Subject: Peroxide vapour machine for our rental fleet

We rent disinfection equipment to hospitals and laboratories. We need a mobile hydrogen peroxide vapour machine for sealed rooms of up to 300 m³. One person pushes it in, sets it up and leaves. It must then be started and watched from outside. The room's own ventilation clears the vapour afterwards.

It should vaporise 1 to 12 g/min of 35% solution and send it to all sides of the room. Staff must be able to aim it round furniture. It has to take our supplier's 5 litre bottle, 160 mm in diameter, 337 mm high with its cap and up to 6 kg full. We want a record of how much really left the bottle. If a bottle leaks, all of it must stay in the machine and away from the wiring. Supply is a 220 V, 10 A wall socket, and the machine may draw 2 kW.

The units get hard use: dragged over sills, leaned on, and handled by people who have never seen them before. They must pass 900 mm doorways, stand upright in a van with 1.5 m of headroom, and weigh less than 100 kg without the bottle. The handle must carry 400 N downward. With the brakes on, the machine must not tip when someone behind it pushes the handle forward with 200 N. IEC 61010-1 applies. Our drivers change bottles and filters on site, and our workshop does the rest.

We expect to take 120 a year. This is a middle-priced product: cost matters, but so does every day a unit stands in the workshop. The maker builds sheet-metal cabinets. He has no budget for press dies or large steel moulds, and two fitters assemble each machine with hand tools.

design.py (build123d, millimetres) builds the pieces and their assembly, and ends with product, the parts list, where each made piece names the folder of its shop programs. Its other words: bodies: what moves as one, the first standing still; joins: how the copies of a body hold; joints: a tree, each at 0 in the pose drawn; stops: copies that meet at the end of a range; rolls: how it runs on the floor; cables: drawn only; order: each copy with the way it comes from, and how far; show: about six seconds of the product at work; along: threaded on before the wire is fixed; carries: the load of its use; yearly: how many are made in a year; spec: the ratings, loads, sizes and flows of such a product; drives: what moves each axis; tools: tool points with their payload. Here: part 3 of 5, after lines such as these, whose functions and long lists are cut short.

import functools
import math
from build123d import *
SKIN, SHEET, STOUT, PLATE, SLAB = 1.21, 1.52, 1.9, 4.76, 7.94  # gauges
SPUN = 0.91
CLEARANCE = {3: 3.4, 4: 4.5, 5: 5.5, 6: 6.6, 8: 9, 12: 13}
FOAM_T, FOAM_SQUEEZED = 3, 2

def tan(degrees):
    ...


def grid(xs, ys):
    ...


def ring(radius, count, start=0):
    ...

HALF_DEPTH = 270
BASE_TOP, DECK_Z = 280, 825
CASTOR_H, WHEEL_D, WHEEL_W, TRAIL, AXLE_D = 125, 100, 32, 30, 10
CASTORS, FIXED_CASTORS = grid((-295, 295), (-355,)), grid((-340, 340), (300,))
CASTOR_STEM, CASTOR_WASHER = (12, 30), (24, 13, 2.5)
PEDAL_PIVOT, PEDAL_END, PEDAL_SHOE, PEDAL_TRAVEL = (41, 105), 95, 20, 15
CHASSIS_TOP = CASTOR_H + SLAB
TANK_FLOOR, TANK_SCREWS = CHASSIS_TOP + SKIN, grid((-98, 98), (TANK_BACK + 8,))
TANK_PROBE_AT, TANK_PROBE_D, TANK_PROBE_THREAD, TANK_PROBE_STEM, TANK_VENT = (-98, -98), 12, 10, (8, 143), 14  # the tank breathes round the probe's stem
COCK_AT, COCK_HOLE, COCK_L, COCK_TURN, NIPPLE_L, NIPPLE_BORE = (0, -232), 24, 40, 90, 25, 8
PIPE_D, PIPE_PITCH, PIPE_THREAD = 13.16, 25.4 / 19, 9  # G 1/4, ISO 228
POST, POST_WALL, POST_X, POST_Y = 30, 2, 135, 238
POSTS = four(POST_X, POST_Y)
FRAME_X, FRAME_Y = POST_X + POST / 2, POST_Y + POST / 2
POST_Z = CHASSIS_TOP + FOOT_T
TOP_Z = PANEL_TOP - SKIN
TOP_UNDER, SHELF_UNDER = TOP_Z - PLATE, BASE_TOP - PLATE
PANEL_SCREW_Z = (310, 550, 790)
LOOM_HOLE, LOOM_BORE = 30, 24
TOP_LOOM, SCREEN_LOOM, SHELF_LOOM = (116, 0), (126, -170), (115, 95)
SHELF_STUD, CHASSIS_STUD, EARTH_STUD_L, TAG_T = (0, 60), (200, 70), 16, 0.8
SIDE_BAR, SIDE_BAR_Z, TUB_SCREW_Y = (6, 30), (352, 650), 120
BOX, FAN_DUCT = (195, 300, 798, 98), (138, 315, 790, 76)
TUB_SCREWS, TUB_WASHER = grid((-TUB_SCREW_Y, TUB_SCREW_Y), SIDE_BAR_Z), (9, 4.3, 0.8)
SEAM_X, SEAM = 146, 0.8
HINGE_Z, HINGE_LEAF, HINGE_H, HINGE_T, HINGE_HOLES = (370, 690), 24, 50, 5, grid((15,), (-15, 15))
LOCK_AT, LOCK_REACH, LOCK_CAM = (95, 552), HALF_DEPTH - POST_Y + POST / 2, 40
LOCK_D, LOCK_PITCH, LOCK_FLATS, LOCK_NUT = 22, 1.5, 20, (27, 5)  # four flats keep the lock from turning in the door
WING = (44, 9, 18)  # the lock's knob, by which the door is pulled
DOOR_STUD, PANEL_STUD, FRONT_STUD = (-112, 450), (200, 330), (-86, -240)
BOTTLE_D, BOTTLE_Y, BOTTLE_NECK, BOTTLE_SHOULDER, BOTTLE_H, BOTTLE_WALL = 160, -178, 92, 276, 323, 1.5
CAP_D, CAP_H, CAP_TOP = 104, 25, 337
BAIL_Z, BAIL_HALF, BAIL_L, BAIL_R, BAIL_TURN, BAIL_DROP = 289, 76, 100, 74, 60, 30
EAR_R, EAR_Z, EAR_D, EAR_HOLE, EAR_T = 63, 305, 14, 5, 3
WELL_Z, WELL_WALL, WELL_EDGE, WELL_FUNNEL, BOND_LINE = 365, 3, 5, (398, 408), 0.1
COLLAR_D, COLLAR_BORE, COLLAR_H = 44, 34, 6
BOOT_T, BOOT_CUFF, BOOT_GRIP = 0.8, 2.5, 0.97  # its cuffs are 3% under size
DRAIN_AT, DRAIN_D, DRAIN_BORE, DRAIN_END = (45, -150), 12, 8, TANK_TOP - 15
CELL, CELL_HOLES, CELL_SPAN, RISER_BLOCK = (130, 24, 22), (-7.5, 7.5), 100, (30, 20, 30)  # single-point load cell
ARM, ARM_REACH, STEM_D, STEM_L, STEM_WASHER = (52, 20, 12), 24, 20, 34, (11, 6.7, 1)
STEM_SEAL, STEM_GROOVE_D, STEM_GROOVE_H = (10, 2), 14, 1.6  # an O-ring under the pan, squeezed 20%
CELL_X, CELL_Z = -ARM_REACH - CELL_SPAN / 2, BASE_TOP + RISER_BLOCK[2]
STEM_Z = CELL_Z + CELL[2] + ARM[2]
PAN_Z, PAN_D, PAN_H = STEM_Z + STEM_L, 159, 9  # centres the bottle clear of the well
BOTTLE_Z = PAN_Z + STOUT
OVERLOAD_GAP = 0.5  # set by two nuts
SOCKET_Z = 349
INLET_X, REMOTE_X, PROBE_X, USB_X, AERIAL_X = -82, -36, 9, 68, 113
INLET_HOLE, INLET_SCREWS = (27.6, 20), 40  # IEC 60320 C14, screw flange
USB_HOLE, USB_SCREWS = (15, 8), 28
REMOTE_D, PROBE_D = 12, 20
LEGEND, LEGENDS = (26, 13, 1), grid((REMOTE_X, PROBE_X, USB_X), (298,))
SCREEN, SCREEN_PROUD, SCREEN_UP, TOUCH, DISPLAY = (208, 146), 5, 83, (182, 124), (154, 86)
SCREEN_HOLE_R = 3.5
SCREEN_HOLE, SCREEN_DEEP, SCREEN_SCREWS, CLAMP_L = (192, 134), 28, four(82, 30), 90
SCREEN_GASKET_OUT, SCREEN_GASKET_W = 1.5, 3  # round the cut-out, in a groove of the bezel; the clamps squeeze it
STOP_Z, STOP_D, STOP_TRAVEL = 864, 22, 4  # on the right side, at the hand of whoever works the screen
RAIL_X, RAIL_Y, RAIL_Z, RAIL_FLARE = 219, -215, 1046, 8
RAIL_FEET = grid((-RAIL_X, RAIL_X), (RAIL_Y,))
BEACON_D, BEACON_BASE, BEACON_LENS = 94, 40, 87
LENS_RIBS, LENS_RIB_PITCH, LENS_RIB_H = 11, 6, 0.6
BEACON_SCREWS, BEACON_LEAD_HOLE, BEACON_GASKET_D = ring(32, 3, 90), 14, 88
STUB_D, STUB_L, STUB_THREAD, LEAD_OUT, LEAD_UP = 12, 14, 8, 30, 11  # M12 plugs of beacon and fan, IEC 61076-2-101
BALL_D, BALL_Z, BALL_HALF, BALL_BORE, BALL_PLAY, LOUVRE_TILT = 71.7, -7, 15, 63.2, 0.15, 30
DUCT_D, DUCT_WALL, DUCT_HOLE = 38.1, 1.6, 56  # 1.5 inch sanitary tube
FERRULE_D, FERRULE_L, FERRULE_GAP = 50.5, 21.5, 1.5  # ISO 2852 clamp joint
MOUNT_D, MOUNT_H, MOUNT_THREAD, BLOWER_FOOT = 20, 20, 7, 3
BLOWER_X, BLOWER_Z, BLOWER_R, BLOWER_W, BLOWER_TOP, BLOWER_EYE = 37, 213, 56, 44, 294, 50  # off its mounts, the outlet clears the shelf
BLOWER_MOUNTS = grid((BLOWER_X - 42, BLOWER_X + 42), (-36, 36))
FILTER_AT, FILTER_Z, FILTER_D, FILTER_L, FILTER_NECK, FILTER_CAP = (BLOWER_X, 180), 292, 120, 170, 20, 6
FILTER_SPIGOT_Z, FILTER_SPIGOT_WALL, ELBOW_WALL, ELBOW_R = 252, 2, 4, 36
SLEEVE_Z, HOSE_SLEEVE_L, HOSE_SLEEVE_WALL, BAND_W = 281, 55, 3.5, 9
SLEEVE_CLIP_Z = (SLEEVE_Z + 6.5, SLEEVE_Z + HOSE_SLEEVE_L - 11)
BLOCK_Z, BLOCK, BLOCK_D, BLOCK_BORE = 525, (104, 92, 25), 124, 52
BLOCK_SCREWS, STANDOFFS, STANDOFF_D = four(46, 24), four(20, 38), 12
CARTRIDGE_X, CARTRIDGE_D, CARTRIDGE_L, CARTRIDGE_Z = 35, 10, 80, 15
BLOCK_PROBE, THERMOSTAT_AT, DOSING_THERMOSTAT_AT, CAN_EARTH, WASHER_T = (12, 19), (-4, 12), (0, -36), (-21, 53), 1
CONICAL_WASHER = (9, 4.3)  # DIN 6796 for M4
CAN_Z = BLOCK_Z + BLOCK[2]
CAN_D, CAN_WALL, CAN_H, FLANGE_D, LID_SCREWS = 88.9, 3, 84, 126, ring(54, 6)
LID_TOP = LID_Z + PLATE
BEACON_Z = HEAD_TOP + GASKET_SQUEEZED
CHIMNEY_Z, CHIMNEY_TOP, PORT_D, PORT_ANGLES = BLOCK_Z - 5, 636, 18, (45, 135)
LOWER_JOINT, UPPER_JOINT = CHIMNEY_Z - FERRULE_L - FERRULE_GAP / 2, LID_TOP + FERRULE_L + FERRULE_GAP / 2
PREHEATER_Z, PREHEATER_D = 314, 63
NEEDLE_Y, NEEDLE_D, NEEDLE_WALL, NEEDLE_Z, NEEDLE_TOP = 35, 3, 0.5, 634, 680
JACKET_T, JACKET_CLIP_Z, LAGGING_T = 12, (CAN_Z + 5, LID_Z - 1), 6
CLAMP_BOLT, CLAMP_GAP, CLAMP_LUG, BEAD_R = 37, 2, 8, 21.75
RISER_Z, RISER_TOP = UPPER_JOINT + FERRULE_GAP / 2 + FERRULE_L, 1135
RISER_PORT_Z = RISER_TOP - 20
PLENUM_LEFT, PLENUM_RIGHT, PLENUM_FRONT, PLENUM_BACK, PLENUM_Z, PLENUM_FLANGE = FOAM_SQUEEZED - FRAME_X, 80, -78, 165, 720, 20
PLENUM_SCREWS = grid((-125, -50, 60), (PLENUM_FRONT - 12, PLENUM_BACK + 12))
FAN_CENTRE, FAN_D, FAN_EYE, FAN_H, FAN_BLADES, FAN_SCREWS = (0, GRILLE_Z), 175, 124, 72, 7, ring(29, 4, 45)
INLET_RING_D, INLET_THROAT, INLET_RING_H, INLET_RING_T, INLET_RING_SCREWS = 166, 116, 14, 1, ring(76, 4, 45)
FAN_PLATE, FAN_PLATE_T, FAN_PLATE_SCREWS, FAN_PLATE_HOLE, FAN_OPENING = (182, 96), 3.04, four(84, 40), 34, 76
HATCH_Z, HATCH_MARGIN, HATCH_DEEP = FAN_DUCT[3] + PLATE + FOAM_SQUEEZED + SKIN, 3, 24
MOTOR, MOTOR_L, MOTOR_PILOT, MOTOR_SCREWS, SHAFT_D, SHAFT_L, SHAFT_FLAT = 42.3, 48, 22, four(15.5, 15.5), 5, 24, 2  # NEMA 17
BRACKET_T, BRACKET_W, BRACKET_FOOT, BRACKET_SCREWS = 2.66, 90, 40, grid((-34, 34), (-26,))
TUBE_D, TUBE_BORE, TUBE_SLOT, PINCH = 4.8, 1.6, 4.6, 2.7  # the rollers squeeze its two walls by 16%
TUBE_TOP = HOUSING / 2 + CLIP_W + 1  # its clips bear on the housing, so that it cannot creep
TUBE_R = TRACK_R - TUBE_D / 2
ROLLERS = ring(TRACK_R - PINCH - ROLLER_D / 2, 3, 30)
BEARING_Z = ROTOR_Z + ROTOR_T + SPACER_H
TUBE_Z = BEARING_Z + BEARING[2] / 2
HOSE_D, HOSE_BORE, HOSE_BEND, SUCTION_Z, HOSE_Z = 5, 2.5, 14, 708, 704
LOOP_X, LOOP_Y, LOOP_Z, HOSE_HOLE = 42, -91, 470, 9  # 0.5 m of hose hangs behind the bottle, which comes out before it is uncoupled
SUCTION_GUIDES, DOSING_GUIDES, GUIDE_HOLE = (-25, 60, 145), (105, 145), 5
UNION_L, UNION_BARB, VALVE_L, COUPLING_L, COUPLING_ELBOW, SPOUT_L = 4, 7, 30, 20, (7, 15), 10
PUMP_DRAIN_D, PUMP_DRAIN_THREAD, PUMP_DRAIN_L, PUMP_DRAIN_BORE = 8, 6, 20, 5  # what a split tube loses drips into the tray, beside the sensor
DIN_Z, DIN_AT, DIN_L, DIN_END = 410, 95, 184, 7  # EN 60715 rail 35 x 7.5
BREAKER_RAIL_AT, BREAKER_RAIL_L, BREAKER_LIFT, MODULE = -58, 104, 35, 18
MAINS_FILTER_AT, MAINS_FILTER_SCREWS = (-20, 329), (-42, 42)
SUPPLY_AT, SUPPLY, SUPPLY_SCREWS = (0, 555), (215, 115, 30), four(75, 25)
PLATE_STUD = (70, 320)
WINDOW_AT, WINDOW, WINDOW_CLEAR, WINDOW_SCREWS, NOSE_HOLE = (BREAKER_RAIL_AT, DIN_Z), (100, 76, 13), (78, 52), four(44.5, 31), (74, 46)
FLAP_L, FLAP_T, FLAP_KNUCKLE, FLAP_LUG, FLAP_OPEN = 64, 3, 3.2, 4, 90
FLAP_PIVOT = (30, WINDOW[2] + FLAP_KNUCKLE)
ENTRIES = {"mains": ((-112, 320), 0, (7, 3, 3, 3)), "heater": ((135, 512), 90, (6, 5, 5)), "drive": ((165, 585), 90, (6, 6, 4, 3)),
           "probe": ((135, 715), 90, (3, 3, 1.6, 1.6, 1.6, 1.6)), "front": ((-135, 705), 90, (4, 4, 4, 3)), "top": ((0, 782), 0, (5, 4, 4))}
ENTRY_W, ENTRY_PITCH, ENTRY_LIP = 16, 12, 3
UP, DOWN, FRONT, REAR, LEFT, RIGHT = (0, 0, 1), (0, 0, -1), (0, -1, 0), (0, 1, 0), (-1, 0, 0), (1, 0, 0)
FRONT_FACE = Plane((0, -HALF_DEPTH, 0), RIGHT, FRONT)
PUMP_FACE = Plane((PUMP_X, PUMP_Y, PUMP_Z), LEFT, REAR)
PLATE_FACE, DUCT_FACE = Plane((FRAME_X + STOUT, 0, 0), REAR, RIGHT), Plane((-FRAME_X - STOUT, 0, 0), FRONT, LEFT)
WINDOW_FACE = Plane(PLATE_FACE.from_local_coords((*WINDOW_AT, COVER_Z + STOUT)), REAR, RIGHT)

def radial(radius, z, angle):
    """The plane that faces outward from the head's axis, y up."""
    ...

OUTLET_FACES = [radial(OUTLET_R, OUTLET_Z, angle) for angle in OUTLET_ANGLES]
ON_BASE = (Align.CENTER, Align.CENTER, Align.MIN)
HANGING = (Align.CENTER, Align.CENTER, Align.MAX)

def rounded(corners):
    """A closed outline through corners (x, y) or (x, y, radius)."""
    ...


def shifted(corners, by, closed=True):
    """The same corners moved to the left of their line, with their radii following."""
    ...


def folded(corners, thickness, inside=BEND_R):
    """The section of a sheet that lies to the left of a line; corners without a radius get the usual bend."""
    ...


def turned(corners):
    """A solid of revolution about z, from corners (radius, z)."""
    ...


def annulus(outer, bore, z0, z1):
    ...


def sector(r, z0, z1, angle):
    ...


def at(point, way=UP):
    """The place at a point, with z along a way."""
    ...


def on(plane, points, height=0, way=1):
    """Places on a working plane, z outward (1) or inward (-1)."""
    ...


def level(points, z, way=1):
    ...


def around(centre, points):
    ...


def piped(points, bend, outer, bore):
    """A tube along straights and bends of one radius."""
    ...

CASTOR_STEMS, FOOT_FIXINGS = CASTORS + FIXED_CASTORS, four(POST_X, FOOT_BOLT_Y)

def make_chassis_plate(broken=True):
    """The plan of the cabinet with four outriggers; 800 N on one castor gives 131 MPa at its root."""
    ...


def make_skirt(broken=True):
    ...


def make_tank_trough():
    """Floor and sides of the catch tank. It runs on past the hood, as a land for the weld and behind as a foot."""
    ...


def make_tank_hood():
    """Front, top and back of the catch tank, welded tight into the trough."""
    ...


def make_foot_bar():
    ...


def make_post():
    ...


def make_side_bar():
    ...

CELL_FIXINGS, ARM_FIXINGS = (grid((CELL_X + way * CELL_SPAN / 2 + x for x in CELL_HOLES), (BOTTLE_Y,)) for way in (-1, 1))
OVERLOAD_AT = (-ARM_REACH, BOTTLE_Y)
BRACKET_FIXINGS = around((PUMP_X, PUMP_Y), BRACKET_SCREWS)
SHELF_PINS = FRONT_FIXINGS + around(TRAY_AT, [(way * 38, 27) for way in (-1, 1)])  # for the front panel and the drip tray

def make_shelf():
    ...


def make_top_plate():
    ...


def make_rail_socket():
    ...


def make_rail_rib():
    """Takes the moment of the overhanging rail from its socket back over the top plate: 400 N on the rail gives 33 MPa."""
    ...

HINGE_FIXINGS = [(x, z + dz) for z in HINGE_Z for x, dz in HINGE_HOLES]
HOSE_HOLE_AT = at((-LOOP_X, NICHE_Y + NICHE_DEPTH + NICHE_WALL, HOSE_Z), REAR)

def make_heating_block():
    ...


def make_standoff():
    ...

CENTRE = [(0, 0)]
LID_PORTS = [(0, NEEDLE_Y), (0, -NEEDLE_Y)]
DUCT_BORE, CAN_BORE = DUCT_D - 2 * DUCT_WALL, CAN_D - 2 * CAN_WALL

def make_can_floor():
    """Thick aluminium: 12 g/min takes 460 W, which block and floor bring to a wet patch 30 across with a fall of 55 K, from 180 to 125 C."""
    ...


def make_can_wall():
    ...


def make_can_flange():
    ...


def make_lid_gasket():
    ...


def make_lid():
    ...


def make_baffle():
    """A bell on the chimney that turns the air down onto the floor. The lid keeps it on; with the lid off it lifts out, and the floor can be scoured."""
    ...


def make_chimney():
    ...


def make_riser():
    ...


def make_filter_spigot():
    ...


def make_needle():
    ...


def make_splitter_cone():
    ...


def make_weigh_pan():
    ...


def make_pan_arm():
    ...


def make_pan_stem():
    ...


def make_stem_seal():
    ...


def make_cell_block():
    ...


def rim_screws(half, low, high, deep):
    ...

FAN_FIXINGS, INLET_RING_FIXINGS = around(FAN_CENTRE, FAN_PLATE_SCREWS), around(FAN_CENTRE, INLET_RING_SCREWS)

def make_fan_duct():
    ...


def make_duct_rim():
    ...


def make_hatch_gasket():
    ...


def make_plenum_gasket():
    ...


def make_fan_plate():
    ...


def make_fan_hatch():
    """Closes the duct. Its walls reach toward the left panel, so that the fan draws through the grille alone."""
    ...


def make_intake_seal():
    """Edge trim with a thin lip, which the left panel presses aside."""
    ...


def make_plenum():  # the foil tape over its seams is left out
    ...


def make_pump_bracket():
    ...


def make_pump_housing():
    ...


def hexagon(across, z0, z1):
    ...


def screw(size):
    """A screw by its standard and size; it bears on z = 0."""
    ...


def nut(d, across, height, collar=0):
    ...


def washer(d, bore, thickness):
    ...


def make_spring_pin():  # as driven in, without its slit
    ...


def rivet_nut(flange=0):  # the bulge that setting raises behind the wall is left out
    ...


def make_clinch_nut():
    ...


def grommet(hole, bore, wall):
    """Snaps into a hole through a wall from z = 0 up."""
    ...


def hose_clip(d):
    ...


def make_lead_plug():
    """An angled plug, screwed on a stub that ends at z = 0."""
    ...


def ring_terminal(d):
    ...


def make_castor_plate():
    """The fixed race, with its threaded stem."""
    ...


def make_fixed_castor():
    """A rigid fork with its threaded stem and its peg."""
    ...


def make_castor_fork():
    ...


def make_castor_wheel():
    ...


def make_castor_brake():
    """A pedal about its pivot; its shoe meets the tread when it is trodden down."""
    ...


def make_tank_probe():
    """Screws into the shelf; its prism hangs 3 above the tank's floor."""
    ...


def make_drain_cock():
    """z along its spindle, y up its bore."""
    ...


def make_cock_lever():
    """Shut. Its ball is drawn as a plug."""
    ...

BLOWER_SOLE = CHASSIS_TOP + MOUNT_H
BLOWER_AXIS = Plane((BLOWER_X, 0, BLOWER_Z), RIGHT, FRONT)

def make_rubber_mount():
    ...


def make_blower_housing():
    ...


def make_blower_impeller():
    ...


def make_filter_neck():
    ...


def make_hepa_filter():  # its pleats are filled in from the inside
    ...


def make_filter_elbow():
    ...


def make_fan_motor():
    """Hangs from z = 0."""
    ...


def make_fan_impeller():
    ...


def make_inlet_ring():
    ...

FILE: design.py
def make_ferrule():
    groove = [(BEAD_R - 1.2, 0), (BEAD_R - 0.5, 1.1), (BEAD_R + 0.5, 1.1), (BEAD_R + 1.2, 0)]
    return turned([(DUCT_BORE / 2, 0), *groove, (FERRULE_D / 2, 0), (FERRULE_D / 2, 2.85), (DUCT_D / 2, 2.85 + (FERRULE_D - DUCT_D) / 2 * tan(20)), (DUCT_D / 2, FERRULE_L), (DUCT_BORE / 2, FERRULE_L)])


def make_duct_gasket():
    face = [(DUCT_BORE / 2, 0.9), (BEAD_R - 1.1, 0.9), (BEAD_R - 0.5, 1.85), (BEAD_R + 0.5, 1.85), (BEAD_R + 1.1, 0.9), (FERRULE_D / 2, 0.9)]
    return turned([(r, -z) for r, z in face] + face[::-1])


def make_duct_clamp():
    """One of the two halves, on the side of +y."""
    flank = lambda r: FERRULE_GAP / 2 + 2.85 + (FERRULE_D / 2 - r) * tan(20)
    with BuildPart() as clamp:
        add(turned([(20.5, -8), (31, -8, 3), (31, 8, 3), (20.5, 8), (20.5, flank(20.5)), (26, flank(26)), (26, -flank(26)), (20.5, -flank(20.5))]))
        with Locations(grid((-CLAMP_BOLT + 1, CLAMP_BOLT - 1), (0,))):
            Box(17, CLAMP_GAP + 2 * CLAMP_LUG, 14)
        split(bisect_by=Plane.XZ.offset(-CLAMP_GAP / 2), keep=Keep.BOTTOM)
        with Locations([at((x, 0, 0), REAR) for x in (-CLAMP_BOLT, CLAMP_BOLT)]):
            Hole(CLEARANCE[6] / 2)
    return clamp.part


def make_preheater():
    top, r = LOWER_JOINT - FERRULE_GAP / 2, PREHEATER_D / 2
    neck, bore = top - FERRULE_L, DUCT_BORE / 2
    with BuildPart() as heater:
        add(turned([(bore, PREHEATER_Z), (DUCT_D / 2 - 0.1, PREHEATER_Z), (DUCT_D / 2 - 0.1, PREHEATER_Z + 28), (r, PREHEATER_Z + 40), (r, neck - 14), (DUCT_D / 2, neck - 4), (DUCT_D / 2, neck), (bore, neck),
                    (bore, neck - 16), (r - 8, neck - 20), (r - 8, PREHEATER_Z + 46), (bore, PREHEATER_Z + 42)]))
        with Locations(level(CENTRE, top, -1)):
            add(make_ferrule())
        with Locations((0, 0, PREHEATER_Z + 50)), PolarLocations(0, 2, 0, 180):  # the cross that carries the wire
            Box(PREHEATER_D - 14, 1.5, 85, align=ON_BASE)
        with Locations((r + 8, 0, 410)):
            Box(24, 30, 40)
    return heater.part


def make_jacket():
    with BuildPart() as jacket:
        add(annulus(FLANGE_D + 2 * JACKET_T, FLANGE_D - 2.6, CHIMNEY_Z, LID_TOP))
        with Locations((0, FLANGE_D / 2, CAN_Z)):
            Box(96, FLANGE_D / 2, 2 * BLOCK[2], align=HANGING, mode=Mode.SUBTRACT)
    return jacket.part


def make_riser_lagging():
    """Keeps the riser's wall at 60 C in the fan's stream; the vapour's dew point is about 52 C."""
    return annulus(DUCT_D + 2 * LAGGING_T, DUCT_D, PLENUM_Z + 4, RISER_PORT_Z - 15)


def make_cartridge_heater():
    return turned([(0, -CARTRIDGE_L), (CARTRIDGE_D / 2 - 0.02, -CARTRIDGE_L), (CARTRIDGE_D / 2 - 0.02, 0), (3.5, 0), (3.5, 6), (0, 6)])


def studded(d, stud, across, height, tail=0):
    """A hexagon on a threaded stud, with a thin sheath below it."""
    with BuildPart() as part:
        add([hexagon(across, 0, height), annulus(d, 0, -stud, 0)])
        if tail:
            add(annulus(3, 0, -stud - tail, -stud))
    return part.part


def make_thermostat():
    with BuildPart() as thermostat:
        add([studded(4, 6, 15, 3), annulus(14, 0, 3, 14)])
    return thermostat.part


def make_needle_fitting():
    with BuildPart() as fitting:
        add([studded(6, 4.5, 10, 4), annulus(7, 0, 4, 6), hexagon(9, 6, 12)])
        Hole(NEEDLE_D / 2)
    return fitting.part


# Dosing

def make_stepper():
    with BuildPart() as motor:
        with BuildSketch() as section:
            Rectangle(MOTOR, MOTOR)
            chamfer(section.vertices(), 4)
        extrude(amount=-MOTOR_L)
        add(annulus(MOTOR_PILOT, 0, 0, 2))
        with Locations((0, MOTOR / 2, 6 - MOTOR_L)):  # its socket
            Box(16, 14, 9)
        with Locations((0, 0, 2)):
            Hole(SHAFT_D / 2 + 0.03, MOTOR_L - 2)
        with Locations(MOTOR_SCREWS):
            Hole(3 / 2, 5)
    return motor.part


def make_stepper_shaft():
    with BuildPart() as shaft:
        add(annulus(SHAFT_D - 0.02, 0, 4.1 - MOTOR_L, SHAFT_L))
        with Locations((0, SHAFT_FLAT, 5)):
            Box(SHAFT_D, SHAFT_D, SHAFT_L, align=(Align.CENTER, Align.MIN, Align.MIN), mode=Mode.SUBTRACT)
    return shaft.part


def make_pump_drain():  # its barb is drawn smooth
    with BuildPart() as nozzle:
        add([studded(PUMP_DRAIN_D, PUMP_DRAIN_THREAD, 12, 5), annulus(PUMP_DRAIN_BORE + 2, 0, 5, PUMP_DRAIN_L)])
        Hole(PUMP_DRAIN_BORE / 2)
    return nozzle.part


def make_pump_tube():
    with BuildPart() as tube:
        with BuildLine(Plane.XY.offset(TUBE_Z)) as path:
            Line((TUBE_R, TUBE_TOP), (TUBE_R, 0))
            ThreePointArc((TUBE_R, 0), (0, -TUBE_R), (-TUBE_R, 0))
            Line((-TUBE_R, 0), (-TUBE_R, TUBE_TOP))
        with BuildSketch(Plane((TUBE_R, TUBE_TOP, TUBE_Z), z_dir=FRONT)):
            Circle(TUBE_D / 2)
            Circle(TUBE_BORE / 2, mode=Mode.SUBTRACT)
        sweep(path=path.line)
    return tube.part


def barbed(d, length):
    """A body with a barb for the pump tube below and one for the hose above."""
    # The barbs are drawn smooth
    return turned([(0.6, -UNION_BARB), (1, -UNION_BARB), (1, 0), (d / 2, 0), (d / 2, length), (1.5, length), (1.5, length + UNION_BARB), (0.6, length + UNION_BARB)])


PUMP_IN, PUMP_OUT = (PUMP_FACE.from_local_coords((x, TUBE_TOP, TUBE_Z)) for x in (TUBE_R, -TUBE_R))


COUPLING_AT = Plane((0, BOTTLE_Y + CAP_D / 2 + 2, SUCTION_Z), RIGHT, REAR)
COUPLING_TAIL = COUPLING_AT.from_local_coords((COUPLING_ELBOW[0], 0, COUPLING_ELBOW[1]))
HOSE_GUIDES = grid((PUMP_IN.X,), SUCTION_GUIDES) + grid((PUMP_OUT.X,), DOSING_GUIDES)
# Where a hose ends on a barb, with z along the hose
HOSE_ENDS = [at(COUPLING_TAIL, RIGHT), at(PUMP_IN + (0, 0, VALVE_L)), at(PUMP_OUT + (0, 0, UNION_L)), at(PUMP_IN, DOWN), at(PUMP_OUT, DOWN)]


def make_hose_coupling():
    socket, (side, height) = SPOUT_L - 2, COUPLING_ELBOW
    with BuildPart() as coupling:
        add(turned([(HOSE_D / 2, 0), (7, 0), (7, 10), (5, 11), (5, COUPLING_L), (0, COUPLING_L), (0, socket), (HOSE_D / 2, socket)]))
        with Locations(at((0, 0, height), RIGHT)):
            Cylinder(3, side, align=ON_BASE)
            Cylinder(1.5, side + UNION_BARB, align=ON_BASE)
            Cylinder(0.9, side + UNION_BARB, align=ON_BASE, mode=Mode.SUBTRACT)
        Cylinder(1, height + 1.5, align=ON_BASE, mode=Mode.SUBTRACT)
    return coupling.part

def make_suction_hose():
    wall = HOSE_HOLE_AT.position.Y
    loop = [COUPLING_TAIL, (LOOP_X, COUPLING_TAIL.Y, SUCTION_Z), (LOOP_X, LOOP_Y, LOOP_Z), (-LOOP_X, LOOP_Y, LOOP_Z),
            (-LOOP_X, LOOP_Y, HOSE_Z - 4 * HOSE_BEND), (-LOOP_X, wall - 1.75 * HOSE_BEND, HOSE_Z)]
    turn = wall + 1.5 * HOSE_BEND
    return piped([*loop, (-LOOP_X, turn, HOSE_Z), (PUMP_IN.X, turn, HOSE_Z), (PUMP_IN.X, PUMP_IN.Y, HOSE_Z), PUMP_IN + (0, 0, VALVE_L)], HOSE_BEND, HOSE_D, HOSE_BORE)


def make_dosing_hose():
    return piped([PUMP_OUT + (0, 0, UNION_L), (PUMP_OUT.X, PUMP_OUT.Y, HOSE_Z), (PUMP_OUT.X, DOSING_GUIDES[0] - HOSE_BEND, HOSE_Z), (0, NEEDLE_Y, HOSE_Z), (0, NEEDLE_Y, NEEDLE_TOP - 10)],
                 HOSE_BEND, HOSE_D, HOSE_BORE)


def make_hose_guide():
    """An eye on a barbed peg, which hangs from a sheet at z = 0."""
    r, drop = GUIDE_HOLE / 2, PLENUM_Z - HOSE_Z
    with BuildPart() as guide:
        add(turned([(0, SKIN + 3), (r - 0.7, SKIN + 3), (r + 0.4, SKIN), (r, SKIN), (r, 0), (2 * r, 0), (2 * r, -1.5), (2, -1.5), (2, -drop), (0, -drop)]))
        with Locations(at((0, 0, -drop), REAR)):
            Cylinder(HOSE_D / 2 + 1.5, 6)
            Cylinder(HOSE_D / 2, 6, mode=Mode.SUBTRACT)
    return guide.part


def make_stem_boot():
    """A thin rolling diaphragm from the well's collar to the stem: 0.5 N/mm beside the load cell's 250."""
    collar, stem, top = BOOT_GRIP * COLLAR_D / 2, BOOT_GRIP * STEM_D / 2, COLLAR_H
    fold = COLLAR_BORE / 2 - 0.5 - BOOT_T
    line = [(collar, 0.5), (collar, top), (fold + BOOT_T, top), (fold + BOOT_T, 0.5), (stem + 2, 0.5), (stem + 2, top), (stem, top)]
    with BuildPart() as boot:
        add(turned(line + shifted(line, -BOOT_T, closed=False)[::-1]))
        add([annulus(2 * (stem + BOOT_T), 2 * stem, top, top + 2.5), annulus(2 * (collar + BOOT_CUFF), 2 * collar, 0.5, top)])
    return boot.part


DRAIN_BARB = 16


def make_drain_spigot():
    """Flush in the well's floor, whose underside is z = 0."""
    r, bore, barb = DRAIN_D / 2 - 0.05, DRAIN_BORE / 2 - 1, DRAIN_BORE / 2 + 0.3
    return turned([(bore, WELL_WALL), (r, WELL_WALL), (r, 0), (r + 4, 0), (r + 4, -2), (barb, -2), (barb, -2 - DRAIN_BARB), (bore, -2 - DRAIN_BARB)])


def make_load_cell():
    with BuildPart() as cell:
        Box(*CELL, align=ON_BASE)
        with BuildSketch(Plane.XZ), Locations((0, CELL[2] / 2)):
            with GridLocations(30, 0, 2, 1):
                Circle(CELL[2] / 2 - 2.5)
            Rectangle(30, 8)
        extrude(amount=CELL[1], both=True, mode=Mode.SUBTRACT)
        with GridLocations(CELL_SPAN, 0, 2, 1), Locations(grid(CELL_HOLES, (0,))):
            Hole(6 / 2)
    return cell.part


# Bottle

def make_bottle():
    r, neck = BOTTLE_D / 2, BOTTLE_NECK / 2
    outside = [(0, 9), (35, 9), (50, 0), (r, 0, 20), (r, BOTTLE_SHOULDER, 70), (neck + 6, CAP_TOP - CAP_H - 1), (neck, CAP_TOP - CAP_H - 1), (neck, BOTTLE_H)]
    with BuildPart() as bottle:
        add(turned(outside + [(0, BOTTLE_H)]))
        with Locations([radial(0, BAIL_Z, BAIL_TURN + half) for half in (0, 180)]):
            add(annulus(16, 0, r - 13.5, BAIL_HALF - 1.6))
            add(annulus(7, 0, r - 13.5, BAIL_HALF + 3))
        with BuildSketch(Plane.XZ), Locations(grid((-EAR_R, EAR_R), (EAR_Z,))):  # ears for the wire that seals the cap
            Circle(EAR_D / 2)
            Rectangle(EAR_D, EAR_D, align=(Align.CENTER, Align.MAX))
            Circle(EAR_HOLE / 2, mode=Mode.SUBTRACT)
        extrude(amount=EAR_T / 2, both=True)
        add(turned(shifted(outside, BOTTLE_WALL, closed=False) + [(0, BOTTLE_H)]), mode=Mode.SUBTRACT)
    return bottle.part


def make_bottle_cap():
    r, neck, rim = CAP_D / 2, BOTTLE_NECK / 2, CAP_TOP - CAP_H
    with BuildPart() as cap:
        add(turned([(neck, rim), (r, rim), (r, CAP_TOP, 3), (r - 8, CAP_TOP), (r - 9, CAP_TOP - 1.5), (0, CAP_TOP - 1.5), (0, CAP_TOP - 3.5),
                    (neck - 3, CAP_TOP - 3.5), (neck - 3, BOTTLE_H), (neck, BOTTLE_H)]))
        with Locations(at((0, r, SUCTION_Z - BOTTLE_Z), REAR)):
            Hole(HOSE_D / 2, 12)
    return cap.part


def make_dip_tube():
    """From its foot filter up through the side of the cap, where it ends in the spout for the coupling."""
    height, foot = SUCTION_Z - BOTTLE_Z, 12
    with BuildPart() as tube:
        add(piped([(0, 0, foot), (0, 0, height), (0, CAP_D / 2 + SPOUT_L, height)], HOSE_BEND, HOSE_D, 3))
        add(annulus(16, HOSE_D - 1, foot, foot + 8))
    return tube.part


def make_bail():
    """Lies along y from its pivots on the x axis."""
    with BuildPart() as bail:
        strap = folded([(BAIL_HALF + 1.5, 0), (BAIL_HALF + 1.5, BAIL_L, BAIL_R), (-BAIL_HALF - 1.5, BAIL_L, BAIL_R), (-BAIL_HALF - 1.5, 0)], 3)
        extrude(strap, 4.5, both=True)
        with Locations([at((x, 0, 0), RIGHT) for x in (-BAIL_HALF, BAIL_HALF)]):
            Cylinder(8, 3)
            Cylinder(3.6, 4, mode=Mode.SUBTRACT)
    return bail.part


# Screen, beacon and panel parts: z = 0 is the panel's face

def screen_gasket_ring():
    inner, outer = SCREEN_GASKET_OUT, SCREEN_GASKET_OUT + SCREEN_GASKET_W
    with BuildSketch() as band:
        for out, mode in ((outer, Mode.ADD), (inner, Mode.SUBTRACT)):
            RectangleRounded(*(side + 2 * out for side in SCREEN_HOLE), SCREEN_HOLE_R + out, mode=mode)
    return band.sketch


def make_screen_gasket():
    with BuildPart() as gasket:
        extrude(Plane.XY.offset((FOAM_SQUEEZED - FOAM_T) / 2) * screen_gasket_ring(), FOAM_T)
    return gasket.part


def make_screen_case():
    with BuildPart() as case:
        with BuildSketch():
            RectangleRounded(*SCREEN, 3)
        extrude(amount=SCREEN_PROUD)
        chamfer(case.edges().group_by(Axis.Z)[-1], 1)
        with BuildSketch():
            RectangleRounded(SCREEN_HOLE[0] - 1.5, SCREEN_HOLE[1] - 1.5, 5)
        extrude(amount=-SCREEN_DEEP)
        extrude(screen_gasket_ring(), FOAM_SQUEEZED, mode=Mode.SUBTRACT)
        with Locations((0, 0, SCREEN_PROUD)):
            Box(*TOUCH, 3, align=HANGING, mode=Mode.SUBTRACT)
        with Locations(level(SCREEN_SCREWS, -SCREEN_DEEP, -1)):
            Hole(4 / 2, 8)
    return case.part


def make_screen_frame():
    with BuildPart() as frame:
        with BuildSketch(Plane.XY.offset(SCREEN_PROUD - 3)):
            Rectangle(*TOUCH)
            Rectangle(*DISPLAY, mode=Mode.SUBTRACT)
        extrude(amount=3.4)
    return frame.part


def make_display():
    with BuildPart() as display:
        with Locations((0, 0, SCREEN_PROUD - 3)):
            Box(*DISPLAY, 2, align=ON_BASE)
    return display.part


def make_beacon_base():
    r = BEACON_D / 2 - 1
    with BuildPart() as base:
        add(turned([(0, -STUB_L), (STUB_D / 2, -STUB_L), (STUB_D / 2, 0), (r, 0), (r, BEACON_BASE), (r - 2, BEACON_BASE), (r - 2, BEACON_BASE + 8), (12, BEACON_BASE + 8), (12, BEACON_BASE + 60), (0, BEACON_BASE + 60)]))
        with Locations(level(BEACON_SCREWS, 0, -1)):
            Hole(4 / 2, 10)
    return base.part


def make_beacon_lens():
    r = BEACON_D / 2 - LENS_RIB_H
    ribs = [corner for k in range(LENS_RIBS) for corner in ((r, 14 + k * LENS_RIB_PITCH), (r + LENS_RIB_H, 14 + (k + 0.5) * LENS_RIB_PITCH))]
    return turned([(r - 2.4, 0), (r + 3, 0), (r + 3, 10), (r, 12), *ribs, (r, 14 + LENS_RIBS * LENS_RIB_PITCH), (r, BEACON_LENS, 4),
                   (0, BEACON_LENS), (0, BEACON_LENS - 2.5), (r - 2.4, BEACON_LENS - 2.5)])


INLET_FLANGE, INLET_DEEP, SOCKET_DEEP = 3, 22, 16


def make_mains_inlet():
    x, y = INLET_SCREWS / 2 + 5, INLET_HOLE[1] / 2 + 2
    with BuildPart() as inlet:
        extrude(rounded([(-x - 2, 0, 4), (-14, -y, 2), (14, -y, 2), (x + 2, 0, 4), (14, y, 2), (-14, y, 2)]), INLET_FLANGE)
        with BuildSketch():
            RectangleRounded(INLET_HOLE[0] - 0.4, INLET_HOLE[1] - 0.4, 1.5)
        extrude(amount=-INLET_DEEP)
        with Locations((0, 0, INLET_FLANGE)):
            Box(23, 16, 17, align=HANGING, mode=Mode.SUBTRACT)
            with GridLocations(INLET_SCREWS, 0, 2, 1):
                CounterSinkHole(CLEARANCE[3] / 2, 6.72 / 2, INLET_FLANGE, 90)
    return inlet.part


CORD_PLUG_L = 52


def make_cord_plug():
    with BuildPart() as plug:
        Box(23.04, 16.04, 16.5, align=HANGING)
        with BuildSketch():
            RectangleRounded(27, 20, 4)
        extrude(amount=18)
        with BuildSketch(Plane.XY.offset(18)):
            RectangleRounded(27, 20, 4)
        with BuildSketch(Plane.XY.offset(34)):
            RectangleRounded(14, 13, 5)
        loft()
        add(turned([(0, 34), (6.2, 34), (4.6, CORD_PLUG_L), (0, CORD_PLUG_L)]))
    return plug.part


WALL_PLUG_D, WALL_PLUG_L = 36, 48


def make_wall_plug():
    with BuildPart() as plug:
        add(turned([(0, 0), (5, 0), (7, 16), (WALL_PLUG_D / 2, 26), (WALL_PLUG_D / 2, WALL_PLUG_L), (0, WALL_PLUG_L)]))
        with Locations(level(ring(9, 3, 90), WALL_PLUG_L)):
            Box(6.3, 1.5, 18, align=ON_BASE)
    return plug.part


def round_socket(d, collar, proud, mouth):
    """A flanged socket whose thread runs through the panel."""
    return turned([(0, -SOCKET_DEEP), (d / 2, -SOCKET_DEEP), (d / 2, 0), (collar / 2, 0), (collar / 2, 2), (collar / 2 - 1, 3), (d / 2 + 1, 3), (d / 2 + 1, proud), (mouth / 2, proud), (mouth / 2, 1), (0, 1)])


def make_probe_cap():
    with BuildPart() as cap:
        add(turned([(PROBE_D / 2 + 1, 3), (16, 3), (16, 20), (14, 22), (0, 22), (0, 14), (PROBE_D / 2 + 1, 14)]))
        with Locations((0, 0, 7)), PolarLocations(17, 12):
            Cylinder(2, 16, align=ON_BASE, mode=Mode.SUBTRACT)
    return cap.part


def make_usb_socket():
    with BuildPart() as socket:
        with BuildSketch(Plane.XY.offset(-SKIN)):
            SlotOverall(USB_SCREWS + 9, 12)
        extrude(amount=-7)
        with Locations((0, 0, 1)):
            Box(USB_HOLE[0] - 0.8, USB_HOLE[1] - 0.8, 1 + SOCKET_DEEP, align=HANGING)
            Box(12.5, 5.1, 9, align=HANGING, mode=Mode.SUBTRACT)
        with GridLocations(USB_SCREWS, 0, 2, 1):
            Hole(3 / 2)
    return socket.part


def make_legend_plate():
    with BuildPart() as plate:
        with BuildSketch():
            RectangleRounded(*LEGEND[:2], 1.5)
        extrude(amount=LEGEND[2])
    return plate.part


STOP_DEEP = 28


def make_stop_switch():
    r = STOP_D / 2
    return turned([(0, -STOP_DEEP), (r - 0.5, -STOP_DEEP), (r - 0.5, -14), (r, -14), (r, 0), (17, 0), (15, 7), (7.1, 7), (7.1, 2), (8.6, 2), (8.6, -1 - STOP_TRAVEL), (0, -1 - STOP_TRAVEL)])


def make_stop_button():
    return turned([(0, -1), (8.4, -1), (8.4, 2), (7, 2), (7, 13), (20, 13), (20, 23, 5), (0, 26)])


# Door fittings

HINGE_KNUCKLE = 9.6


def hinge_leaf(knuckles):
    """A leaf along x on y = -HINGE_T, with knuckles (from, to) about z."""
    with BuildPart() as leaf:
        with Locations((HINGE_T + 0.2, 0, 0)):
            Box(HINGE_LEAF - HINGE_T, HINGE_T, HINGE_H, align=(Align.MIN, Align.MAX, Align.CENTER))
        for z0, z1 in knuckles:
            add(annulus(HINGE_KNUCKLE, 0, z0, z1))
            with Locations((0, 0, z0)):
                Box(HINGE_T + 1, HINGE_KNUCKLE / 2 - 0.3, z1 - z0, align=(Align.MIN, Align.MAX, Align.MIN))
        with Locations([at((x, 0, z), REAR) for x, z in HINGE_HOLES]):
            CounterSinkHole(CLEARANCE[4] / 2, 8.96 / 2, HINGE_T, 90)
    return leaf.part


def make_hinge_fixed_leaf():
    with BuildPart() as leaf:
        add(hinge_leaf([(-HINGE_H / 2, -10), (10, HINGE_H / 2)]))
        Cylinder(2.5, HINGE_H)
    return leaf.part


def make_hinge_door_leaf():
    with BuildPart() as leaf:
        add(hinge_leaf([(-9.95, 9.95)]))
        Hole(2.53)
    return leaf.part


LOCK_TURN, CAM_T, CAM_SQUARE = 90, 3.04, 8


def make_lock_housing():
    with BuildPart() as housing:
        add(turned([(6.05, 0.1 - LOCK_REACH), (LOCK_D / 2, 0.1 - LOCK_REACH), (LOCK_D / 2, 0), (14, 0), (12.5, 4), (8.1, 4), (8.1, 0), (6.05, 0)]))
        with BuildSketch():
            Circle(LOCK_D)
            Rectangle(LOCK_FLATS, LOCK_FLATS, mode=Mode.SUBTRACT)
        extrude(amount=-LOCK_REACH, mode=Mode.SUBTRACT)
        add(sector(8.6, -5, 0, 60 + LOCK_TURN), mode=Mode.SUBTRACT)
    return housing.part


def make_lock_spindle():
    with BuildPart() as spindle:
        add([turned([(0, -LOCK_REACH), (6, -LOCK_REACH), (6, 0.05), (8, 0.05), (8, 4), (0, 4)]), sector(8, -4.9, 0.1, 60)])
        with Locations((0, 0, -LOCK_REACH)):
            Box(CAM_SQUARE, CAM_SQUARE, CAM_T - 0.2, align=HANGING)
        add(annulus(16, 0, 4, 6))
        with BuildSketch(Plane.XY.offset(6)):
            SlotOverall(*WING[:2])
            Circle(8)
        extrude(amount=WING[2])
        with Locations((0, 0, 6 + WING[2])):  # keyway
            Box(8, 2, 10, align=HANGING, mode=Mode.SUBTRACT)
        with Locations(level(CENTRE, 0.2 - LOCK_REACH - CAM_T, -1)):
            Hole(5 / 2, 10)
    return spindle.part


def make_lock_cam():
    with BuildPart() as cam:
        with BuildSketch(Plane.XY.offset(-LOCK_REACH)):
            with Locations((LOCK_CAM / 2 - 4.5, 0)):
                SlotOverall(LOCK_CAM + 9, 18)
            Rectangle(CAM_SQUARE + 0.25, CAM_SQUARE + 0.25, mode=Mode.SUBTRACT)
        extrude(amount=-CAM_T)
    return cam.part


# Switchgear: z = 0 is the electrical plate

DIN_W, DIN_H = 35, 7.5


def din_rail(length):
    half = [(0, 0), (13.5, 0), (13.5, DIN_H - 1), (DIN_W / 2, DIN_H - 1), (DIN_W / 2, DIN_H), (12.5, DIN_H), (12.5, 1), (0, 1)]
    with BuildPart() as rail:
        extrude(Plane.YZ * rounded(half[1:-1] + [(-y, z) for y, z in half[-2:0:-1]]), length / 2, both=True)
        with GridLocations(length - 2 * DIN_END, 0, 2, 1):
            Hole(CLEARANCE[4] / 2)
    return rail.part


def make_rail_spacer():
    with BuildPart() as spacer:
        add(studded(4, 6, 8, BREAKER_LIFT))
        with Locations((0, 0, BREAKER_LIFT)):
            Hole(4 / 2, 8)
    return spacer.part


def make_window_frame():
    with BuildPart() as frame:
        with BuildSketch():
            RectangleRounded(*WINDOW[:2], 2)
            RectangleRounded(*WINDOW_CLEAR, 2, mode=Mode.SUBTRACT)
        extrude(amount=WINDOW[2])
        with Locations(grid((FLAP_LUG / 2 - WINDOW[0] / 2, WINDOW[0] / 2 - FLAP_LUG / 2), FLAP_PIVOT[:1])), Locations((0, 0, WINDOW[2])):
            Box(FLAP_LUG, 8, 2 * FLAP_KNUCKLE, align=ON_BASE)
        with Locations(at((0, *FLAP_PIVOT), RIGHT)):
            Cylinder(1.5, WINDOW[0] - FLAP_LUG)
        with Locations(level(WINDOW_SCREWS, 0, -1)):
            Hole(4 / 2, 8)
    return frame.part


def make_window_flap():
    """About its pin, with a lip for the finger and a heel that stops it open."""
    r = FLAP_KNUCKLE
    section = [(-FLAP_L, -r), (r, -r, r + 0.2), (r, 7), (1, 7), (-r, r), (-r, FLAP_T - r), (FLAP_T - FLAP_L, FLAP_T - r), (FLAP_T - FLAP_L, 6), (-FLAP_L, 6)]
    with BuildPart() as flap:
        extrude(Plane.YZ * rounded(section), WINDOW[0] / 2 - FLAP_LUG - 0.2, both=True)
        with Locations(at((0, 0, 0), RIGHT)):
            Hole(1.55)
    return flap.part


def entry_holes(name):
    leads = ENTRIES[name][2]
    return [(ENTRY_PITCH * (k - (len(leads) - 1) / 2), d) for k, d in enumerate(leads)]


def cable_entry(name):
    """Closes round its leads, and snaps into a slot in the floor of the box. Its slit is left out."""
    length = 2 * entry_holes(name)[-1][0]
    with BuildPart() as entry:
        for grow, z, amount, taper in ((ENTRY_LIP, 0, ENTRY_LIP, 0), (0, 0, -STOUT, 0), (0.8, -STOUT, -ENTRY_LIP, 25)):
            with BuildSketch(Plane.XY.offset(z)):
                SlotCenterToCenter(length, ENTRY_W + 2 * grow)
            extrude(amount=amount, taper=taper)
        for x, d in entry_holes(name):
            with Locations((x, 0)):
                Hole(d / 2)
    return entry.part


def din_unit(width, steps):
    """A case that snaps on the rail; steps are (half height, how far it stands out)."""
    edge = DIN_W / 2
    side, z = [(edge, DIN_H), (edge, DIN_H - 1), (edge - 0.5, DIN_H - 1), (edge + 0.5, 3.5), (edge + 2, 3.5), (edge + 2, DIN_H)], DIN_H
    for half, out in steps:
        side, z = side + [(half, z), (half, out)], out
    with BuildPart() as case:
        extrude(Plane.YZ * rounded(side + [(-y, z) for y, z in side[::-1]]), width / 2, both=True)
    return case.part


TERMINALS, BREAKER, CONTACTOR, RELAY = (48, [(25, 40), (12, 50)]), (2 * MODULE, [(41, 52), (22, 74), (5, 82)]), (45, [(38, 62), (22, 86)]), (22.5, [(45, 100)])


def make_solid_state_relay():
    with BuildPart() as relay:
        add(din_unit(*RELAY))
        with Locations(grid((-RELAY[0] / 2, RELAY[0] / 2), (0,))), Locations([(0, 0, z) for z in range(16, 58, 7)]):  # fins of its heat sink
            Box(16, 100, 4, mode=Mode.SUBTRACT)
    return relay.part


def make_mains_filter():
    with BuildPart() as case:
        Box(64, 44, 30, align=ON_BASE)
        with BuildSketch():
            SlotOverall(2 * MAINS_FILTER_SCREWS[1] + 14, 14)
            with Locations(grid(MAINS_FILTER_SCREWS, (0,))):
                Circle(CLEARANCE[4] / 2, mode=Mode.SUBTRACT)
        extrude(amount=1)
    return case.part


def make_power_supply():
    with BuildPart() as case:
        Box(*SUPPLY, align=ON_BASE)
        with Locations((-SUPPLY[0] / 2, 0, SUPPLY[2])):  # step of the terminal strip
            Box(36, SUPPLY[1] - 16, 24, mode=Mode.SUBTRACT)
        with Locations((40, 0, SUPPLY[2])), GridLocations(9, 0, 10, 1):
            Box(4, 70, 4, mode=Mode.SUBTRACT)
        with Locations(level(SUPPLY_SCREWS, 0, -1)):
            Hole(4 / 2, 6)
    return case.part


# Places

def placed(piece, *places):
    return [place * piece for group in places for place in (group if isinstance(group, list) else [group])]


REAR_FACE = Plane((0, HALF_DEPTH, 0), LEFT, REAR)


def behind(points, height=0, way=1):
    """Places on the rear face, from points (x, z)."""
    return on(REAR_FACE, [(-x, z) for x, z in points], height, way)


def in_front(xs, height=0, way=1):
    return on(FRONT_FACE, grid(xs, (SOCKET_Z,)), height, way)


DUCT_JOINTS = [Pos(0, 0, LOWER_JOINT), Pos(0, 0, UPPER_JOINT)]


def clamp_bolts(side):
    return [joint * at((x, side * (CLAMP_GAP / 2 + CLAMP_LUG), 0), (0, side, 0)) for joint in DUCT_JOINTS for x in (-CLAMP_BOLT, CLAMP_BOLT)]


CASTOR_PLACES, FIXED_CASTOR_PLACES = level(CASTORS, 0), level(FIXED_CASTORS, 0)
COCK_PLACE = Plane((*COCK_AT, CHASSIS_TOP - NIPPLE_L + PIPE_THREAD - COCK_L / 2), RIGHT, FRONT).location
FRONT_POST_HOLES, REAR_POST_HOLES = ([at((x, side * FRAME_Y, z), (0, side, 0)) for x, z in grid((-POST_X, POST_X), PANEL_SCREW_Z)] for side in (-1, 1))
OUTLETS = [face.location for face in OUTLET_FACES]
BALLS = [outlet * Pos(0, 0, BALL_Z) for outlet in OUTLETS]
FAN_AT, = on(DUCT_FACE, [FAN_CENTRE], FAN_PLATE_T, -1)
FAN_PLUG, BEACON_PLUG = FAN_AT * Pos(0, 0, STUB_L) * Rot(0, 0, 180), Pos(0, 0, BEACON_Z - STUB_L) * Rot(180, 0, 0)
BLOCK_AT, BLOCK_REAR = Pos(0, 0, BLOCK_Z), BLOCK[1] / 2
FILTER_PLACE = Pos(*FILTER_AT, FILTER_Z)
ELBOW_CLIPS = [Plane((BLOWER_X, BLOWER_W / 2 + FILTER_NECK / 2 + 1, BLOWER_Z), UP, REAR).location, Pos(*FILTER_AT, FILTER_SPIGOT_Z + FILTER_NECK / 2) * Rot(0, 0, -90)]
DOSING_THERMOSTAT_PLACE, = level([DOSING_THERMOSTAT_AT], BLOCK_Z, -1)
ROLLER_PLACES = on(PUMP_FACE, ROLLERS, BEARING_Z)
BOTTLE_AT = Pos(0, BOTTLE_Y, BOTTLE_Z)
HINGES = [Pos(-SEAM_X, HALF_DEPTH + HINGE_T, z) for z in HINGE_Z]
HINGE_POINTS = [(way * x - SEAM_X, z) for way in (-1, 1) for x, z in HINGE_FIXINGS]
LOCK_PLACE = behind([LOCK_AT])[0] * Rot(0, 0, 180)
FLAP_PLACE = WINDOW_FACE.location * Pos(0, *FLAP_PIVOT)
ENTRY_PLACES = {name: on(PLATE_FACE, [point])[0] * Rot(0, 0, angle) for name, (point, angle, leads) in ENTRIES.items()}
TUB_FIXINGS = on(PLATE_FACE, TUB_SCREWS) + on(DUCT_FACE, TUB_SCREWS)
# Earth studs of the plate, the door, the right and the left panel, the shelf, the chassis and the front panel
EARTHS = [*on(PLATE_FACE, [PLATE_STUD]), *(place * Rot(0, 0, 180) for place in behind([DOOR_STUD, PANEL_STUD, (-PANEL_STUD[0], PANEL_STUD[1])], -SKIN, -1)),
          Pos(*SHELF_STUD, BASE_TOP), Pos(*CHASSIS_STUD, CHASSIS_TOP), Pos(*FRONT_STUD, BASE_TOP + SKIN)]
EARTH_WALLS = (STOUT, SKIN, SKIN, SKIN, PLATE, SLAB, SKIN)
INLET_FIXINGS, USB_FIXINGS = ([x - span / 2, x + span / 2] for x, span in ((INLET_X, INLET_SCREWS), (USB_X, USB_SCREWS)))
WALL_PLUG_AT = (INLET_X + 60, -HALF_DEPTH - 260, WALL_PLUG_D / 2)

if __name__ == "__main__":
    assembly = Compound(children=[
        make_chassis_plate(),  # Chassis plate-1
        make_skirt(),  # Skirt-1
        *placed(make_castor_plate(), CASTOR_PLACES),  # Castor plate
        *placed(make_castor_fork(), CASTOR_PLACES),  # Castor fork
        *placed(make_castor_wheel(), [place * at((0, TRAIL, WHEEL_D / 2), RIGHT) for place in CASTOR_PLACES]),  # Castor wheel
        *placed(make_castor_brake(), [place * Pos(0, *PEDAL_PIVOT) for place in CASTOR_PLACES]),  # Castor brake
        *placed(make_fixed_castor(), FIXED_CASTOR_PLACES),  # Fixed castor
        *placed(make_castor_wheel(), [place * at((0, 0, WHEEL_D / 2), RIGHT) for place in FIXED_CASTOR_PLACES]),  # Fixed castor wheel
        *placed(washer(*CASTOR_WASHER), level(CASTOR_STEMS, CHASSIS_TOP)),  # Castor washer
        *placed(nut(CASTOR_STEM[0], 18, 10.8, 3.6), level(CASTOR_STEMS, CHASSIS_TOP + CASTOR_WASHER[2])),  # Castor nut
        make_tank_trough(),  # Tank trough-1
        make_tank_hood(),  # Tank hood-1
        Pos(*COCK_AT, CHASSIS_TOP) * annulus(PIPE_D, NIPPLE_BORE, -NIPPLE_L, 0),  # Tank nipple-1
        *placed(screw("ISO4762 M5x8"), level(TANK_SCREWS, TANK_FLOOR)),  # Tank screw
        COCK_PLACE * make_drain_cock(),  # Drain cock-1
        COCK_PLACE * make_cock_lever(),  # Cock lever-1
        Pos(*TANK_PROBE_AT, BASE_TOP) * make_tank_probe(),  # Tank probe-1
        *placed(screw("ISO4017 M8x30"), level(FOOT_FIXINGS, POST_Z)),  # Base bolt
        *placed(nut(8, 13, 6.8, 2.4), level(FOOT_FIXINGS, CASTOR_H, -1)),  # Base nut
        *placed(make_rubber_mount(), level(BLOWER_MOUNTS, CHASSIS_TOP)),  # Rubber mount
        *placed(screw("ISO4762 M5x14"), level(BLOWER_MOUNTS, CASTOR_H, -1)),  # Mount screw
        make_blower_housing(),  # Blower housing-1
        BLOWER_AXIS.location * make_blower_impeller(),  # Blower impeller-1
        *placed(screw("ISO4762 M5x8"), level(BLOWER_MOUNTS, BLOWER_SOLE + BLOWER_FOOT)),  # Blower screw
        make_filter_elbow(),  # Filter elbow-1
        *placed(hose_clip(BLOWER_EYE + 2 * ELBOW_WALL), ELBOW_CLIPS),  # Elbow clip
        FILTER_PLACE * make_filter_neck(),  # Filter neck-1
        FILTER_PLACE * make_hepa_filter(),  # HEPA filter-1
        FILTER_PLACE * Pos(0, 0, FILTER_NECK / 2 - 1) * Rot(0, 0, -90) * hose_clip(BLOWER_EYE + 6),  # Filter clip-1
        *placed(make_foot_bar(), level(grid((-POST_X, POST_X), (0,)), CHASSIS_TOP)),  # Foot bar
        *placed(make_post(), level(POSTS, 0)),  # Post
        make_shelf(),  # Shelf-1
        Pos(*FILTER_AT) * make_filter_spigot(),  # Filter spigot-1
        *placed(make_side_bar(), [Pos(way * (FRAME_X - SIDE_BAR[0] / 2), 0, z) for way in (-1, 1) for z in SIDE_BAR_Z]),  # Side bar
        make_top_plate(),  # Top plate-1
        *placed(make_rail_socket(), level(RAIL_FEET, TOP_Z)),  # Rail socket
        *placed(make_rail_rib(), level(grid((-RAIL_X, RAIL_X), (0,)), TOP_Z)),  # Rail rib
        *placed(rivet_nut(), FRONT_POST_HOLES, REAR_POST_HOLES),  # Post nut
        *placed(make_spring_pin(), level(SHELF_PINS, SHELF_UNDER)),  # Spring pin
        *placed(grommet(LOOM_HOLE, LOOM_BORE, PLATE), level([TOP_LOOM, SCREEN_LOOM], TOP_UNDER), level([SHELF_LOOM], SHELF_UNDER)),  # Top grommet
        DUCT_FACE.location * make_fan_duct(),  # Fan duct-1
        DUCT_FACE.location * make_duct_rim(),  # Duct rim-1
        DUCT_FACE.location * make_plenum_gasket(),  # Plenum gasket-1
        *placed(make_clinch_nut(), on(DUCT_FACE, FAN_FIXINGS, -STOUT, -1), on(DUCT_FACE, INLET_RING_FIXINGS, HATCH_Z - SKIN, -1)),  # Fan nut
        FAN_AT * make_fan_motor(),  # Fan motor-1
        FAN_AT * make_fan_impeller(),  # Fan impeller-1
        *placed(make_fan_plate(), on(DUCT_FACE, [FAN_CENTRE])),  # Fan plate
        *placed(screw("ISO7380 M4x8"), on(DUCT_FACE, around(FAN_CENTRE, FAN_SCREWS), 0, -1), on(DUCT_FACE, FAN_FIXINGS, FAN_PLATE_T)),  # Fan screw
        *placed(make_lead_plug(), FAN_PLUG, BEACON_PLUG),  # Lead plug
        make_plenum(),  # Plenum-1
        *placed(make_clinch_nut(), level(PLENUM_SCREWS, TOP_UNDER - SKIN, -1)),  # Plenum nut
        *placed(make_hose_guide(), level(HOSE_GUIDES, PLENUM_Z)),  # Hose guide
        DUCT_FACE.location * make_hatch_gasket(),  # Hatch gasket-1
        DUCT_FACE.location * make_fan_hatch(),  # Fan hatch-1
        DUCT_FACE.location * make_intake_seal(),  # Intake seal-1

        *placed(screw("ISO7380 M4x10"), on(DUCT_FACE, rim_screws(*FAN_DUCT), HATCH_Z)),  # Hatch screw
        *placed(make_inlet_ring(), on(DUCT_FACE, [FAN_CENTRE], HATCH_Z, -1)),  # Inlet ring
        *placed(screw("ISO7380 M4x6"), on(DUCT_FACE, INLET_RING_FIXINGS, HATCH_Z + INLET_RING_T)),  # Inlet ring screw
        *placed(screw("ISO7380 M4x10"), level(PLENUM_SCREWS, TOP_Z)),  # Plenum screw
        make_can_floor(),  # Can floor-1
        make_chimney(),  # Chimney-1
        make_baffle(),  # Baffle-1
        make_can_wall(),  # Can wall-1
        make_can_flange(),  # Can flange-1
        make_lid_gasket(),  # Lid gasket-1
        make_lid(),  # Lid-1
        *placed(screw("ISO4762 M4x16"), level(LID_SCREWS, LID_TOP)),  # Lid screw
        Pos(0, 0, CHIMNEY_Z - FERRULE_L) * make_ferrule(),  # Can ferrule-1
        *placed(make_ferrule(), level(CENTRE, LID_TOP + FERRULE_L, -1), Pos(0, 0, RISER_Z - FERRULE_L)),  # Ferrule
        *placed(make_duct_gasket(), DUCT_JOINTS),  # Duct gasket
        *placed(make_duct_clamp(), [joint * Rot(0, 0, half) for joint in DUCT_JOINTS for half in (0, 180)]),  # Duct clamp
        *placed(screw("ISO4762 M6x25"), clamp_bolts(1)),  # Clamp screw
        *placed(nut(6, 10, 5.2), clamp_bolts(-1)),  # Clamp nut
        BLOCK_AT * make_heating_block(),  # Heating block-1
        *placed(washer(*CONICAL_WASHER, WASHER_T), level(BLOCK_SCREWS, BLOCK_Z, -1)),  # Block washer
        *placed(screw("ISO4762 M4x35"), level(BLOCK_SCREWS, BLOCK_Z - WASHER_T, -1)),  # Block screw
        *placed(ring_terminal(4), level([CAN_EARTH], CAN_Z, -1)),  # Can earth tag
        *placed(washer(*CONICAL_WASHER, WASHER_T), level([CAN_EARTH], CAN_Z - TAG_T, -1)),  # Earth washer
        *placed(screw("ISO4762 M4x8"), level([CAN_EARTH], CAN_Z - TAG_T - WASHER_T, -1)),  # Earth screw
        *placed(make_cartridge_heater(), [at((x, BLOCK_REAR, BLOCK_Z + CARTRIDGE_Z), REAR) for x in (-CARTRIDGE_X, CARTRIDGE_X)]),  # Cartridge heater
        *placed(screw("ISO4026 M4x10"), [at((way * (CARTRIDGE_X + CARTRIDGE_D / 2 + 9.98), 0, BLOCK_Z + CARTRIDGE_Z), (way, 0, 0)) for way in (-1, 1)]),  # Cartridge screw
        at((BLOCK_PROBE[0], BLOCK_REAR, BLOCK_Z + BLOCK_PROBE[1]), REAR) * studded(4, 7, 7, 8),  # Block probe-1
        at((THERMOSTAT_AT[0], BLOCK_REAR, BLOCK_Z + THERMOSTAT_AT[1]), REAR) * make_thermostat(),  # Thermostat-1
        DOSING_THERMOSTAT_PLACE * make_thermostat(),  # Dosing thermostat-1
        Pos(*LID_PORTS[0], LID_TOP) * make_needle_fitting(),  # Needle fitting-1
        Pos(*LID_PORTS[0]) * make_needle(),  # Needle-1
        Pos(*LID_PORTS[1], LID_TOP) * studded(6, 4.5, 10, 10, 20),  # Vapour probe-1
        make_jacket(),  # Jacket-1
        *placed(hose_clip(FLANGE_D + 2 * JACKET_T), [Pos(0, 0, z) * Rot(0, 0, 90) for z in JACKET_CLIP_Z]),  # Jacket clip
        make_preheater(),  # Preheater-1
        annulus(DUCT_D + 2 * HOSE_SLEEVE_WALL, DUCT_D - 0.6, SLEEVE_Z, SLEEVE_Z + HOSE_SLEEVE_L),  # Duct sleeve-1
        *placed(hose_clip(DUCT_D + 2 * HOSE_SLEEVE_WALL), [Pos(0, 0, z) * Rot(0, 0, -90) for z in SLEEVE_CLIP_Z]),  # Sleeve clip
        *placed(make_standoff(), level(STANDOFFS, BASE_TOP)),  # Standoff
        *placed(screw("ISO7380 M6x16"), level(STANDOFFS, SHELF_UNDER, -1)),  # Standoff screw
        make_riser(),  # Riser-1
        make_riser_lagging(),  # Riser lagging-1
        Pos(0, 0, RISER_TOP + SPUN) * make_splitter_cone(),  # Splitter cone-1
        Pos(0, 0, PLENUM_Z) * grommet(DUCT_HOLE, DUCT_D - 0.4, SKIN),  # Riser grommet-1
        Pos(CELL_X - CELL_SPAN / 2, BOTTLE_Y, BASE_TOP) * make_cell_block(),  # Cell block-1
        Pos(CELL_X, BOTTLE_Y, CELL_Z) * make_load_cell(),  # Load cell-1
        Pos(*OVERLOAD_AT, CELL_Z - OVERLOAD_GAP - 4) * screw("ISO4017 M6x40"),  # Overload screw-1
        *placed(nut(6, 10, 5.2), level([OVERLOAD_AT], BASE_TOP), level([OVERLOAD_AT], SHELF_UNDER, -1)),  # Overload nut
        Pos(0, BOTTLE_Y, STEM_Z - ARM[2]) * make_pan_arm(),  # Pan arm-1
        *placed(screw("ISO4762 M6x25"), level(ARM_FIXINGS, STEM_Z)),  # Arm screw
        Pos(0, BOTTLE_Y, STEM_Z) * make_pan_stem(),  # Pan stem-1
        Pos(0, BOTTLE_Y, PAN_Z - STEM_GROOVE_H / 2) * make_stem_seal(),  # Stem seal-1
        BOTTLE_AT * washer(*STEM_WASHER),  # Stem washer-1
        BOTTLE_AT * Pos(0, 0, STEM_WASHER[2]) * screw("ISO4762 M6x50"),  # Pan screw-1
        BOTTLE_AT * make_weigh_pan(),  # Weigh pan-1
        *placed(screw("ISO4762 M6x50"), level(CELL_FIXINGS, SHELF_UNDER, -1)),  # Cell screw
        PUMP_FACE.location * make_pump_bracket(),  # Pump bracket-1
        *placed(screw("ISO4762 M4x8"), level(BRACKET_FIXINGS, BASE_TOP + BRACKET_T)),  # Bracket screw
        PUMP_FACE.location * make_stepper(),  # Pump motor-1
        PUMP_FACE.location * make_stepper_shaft(),  # Pump shaft-1
        PUMP_FACE.location * make_pump_housing(),  # Pump housing-1
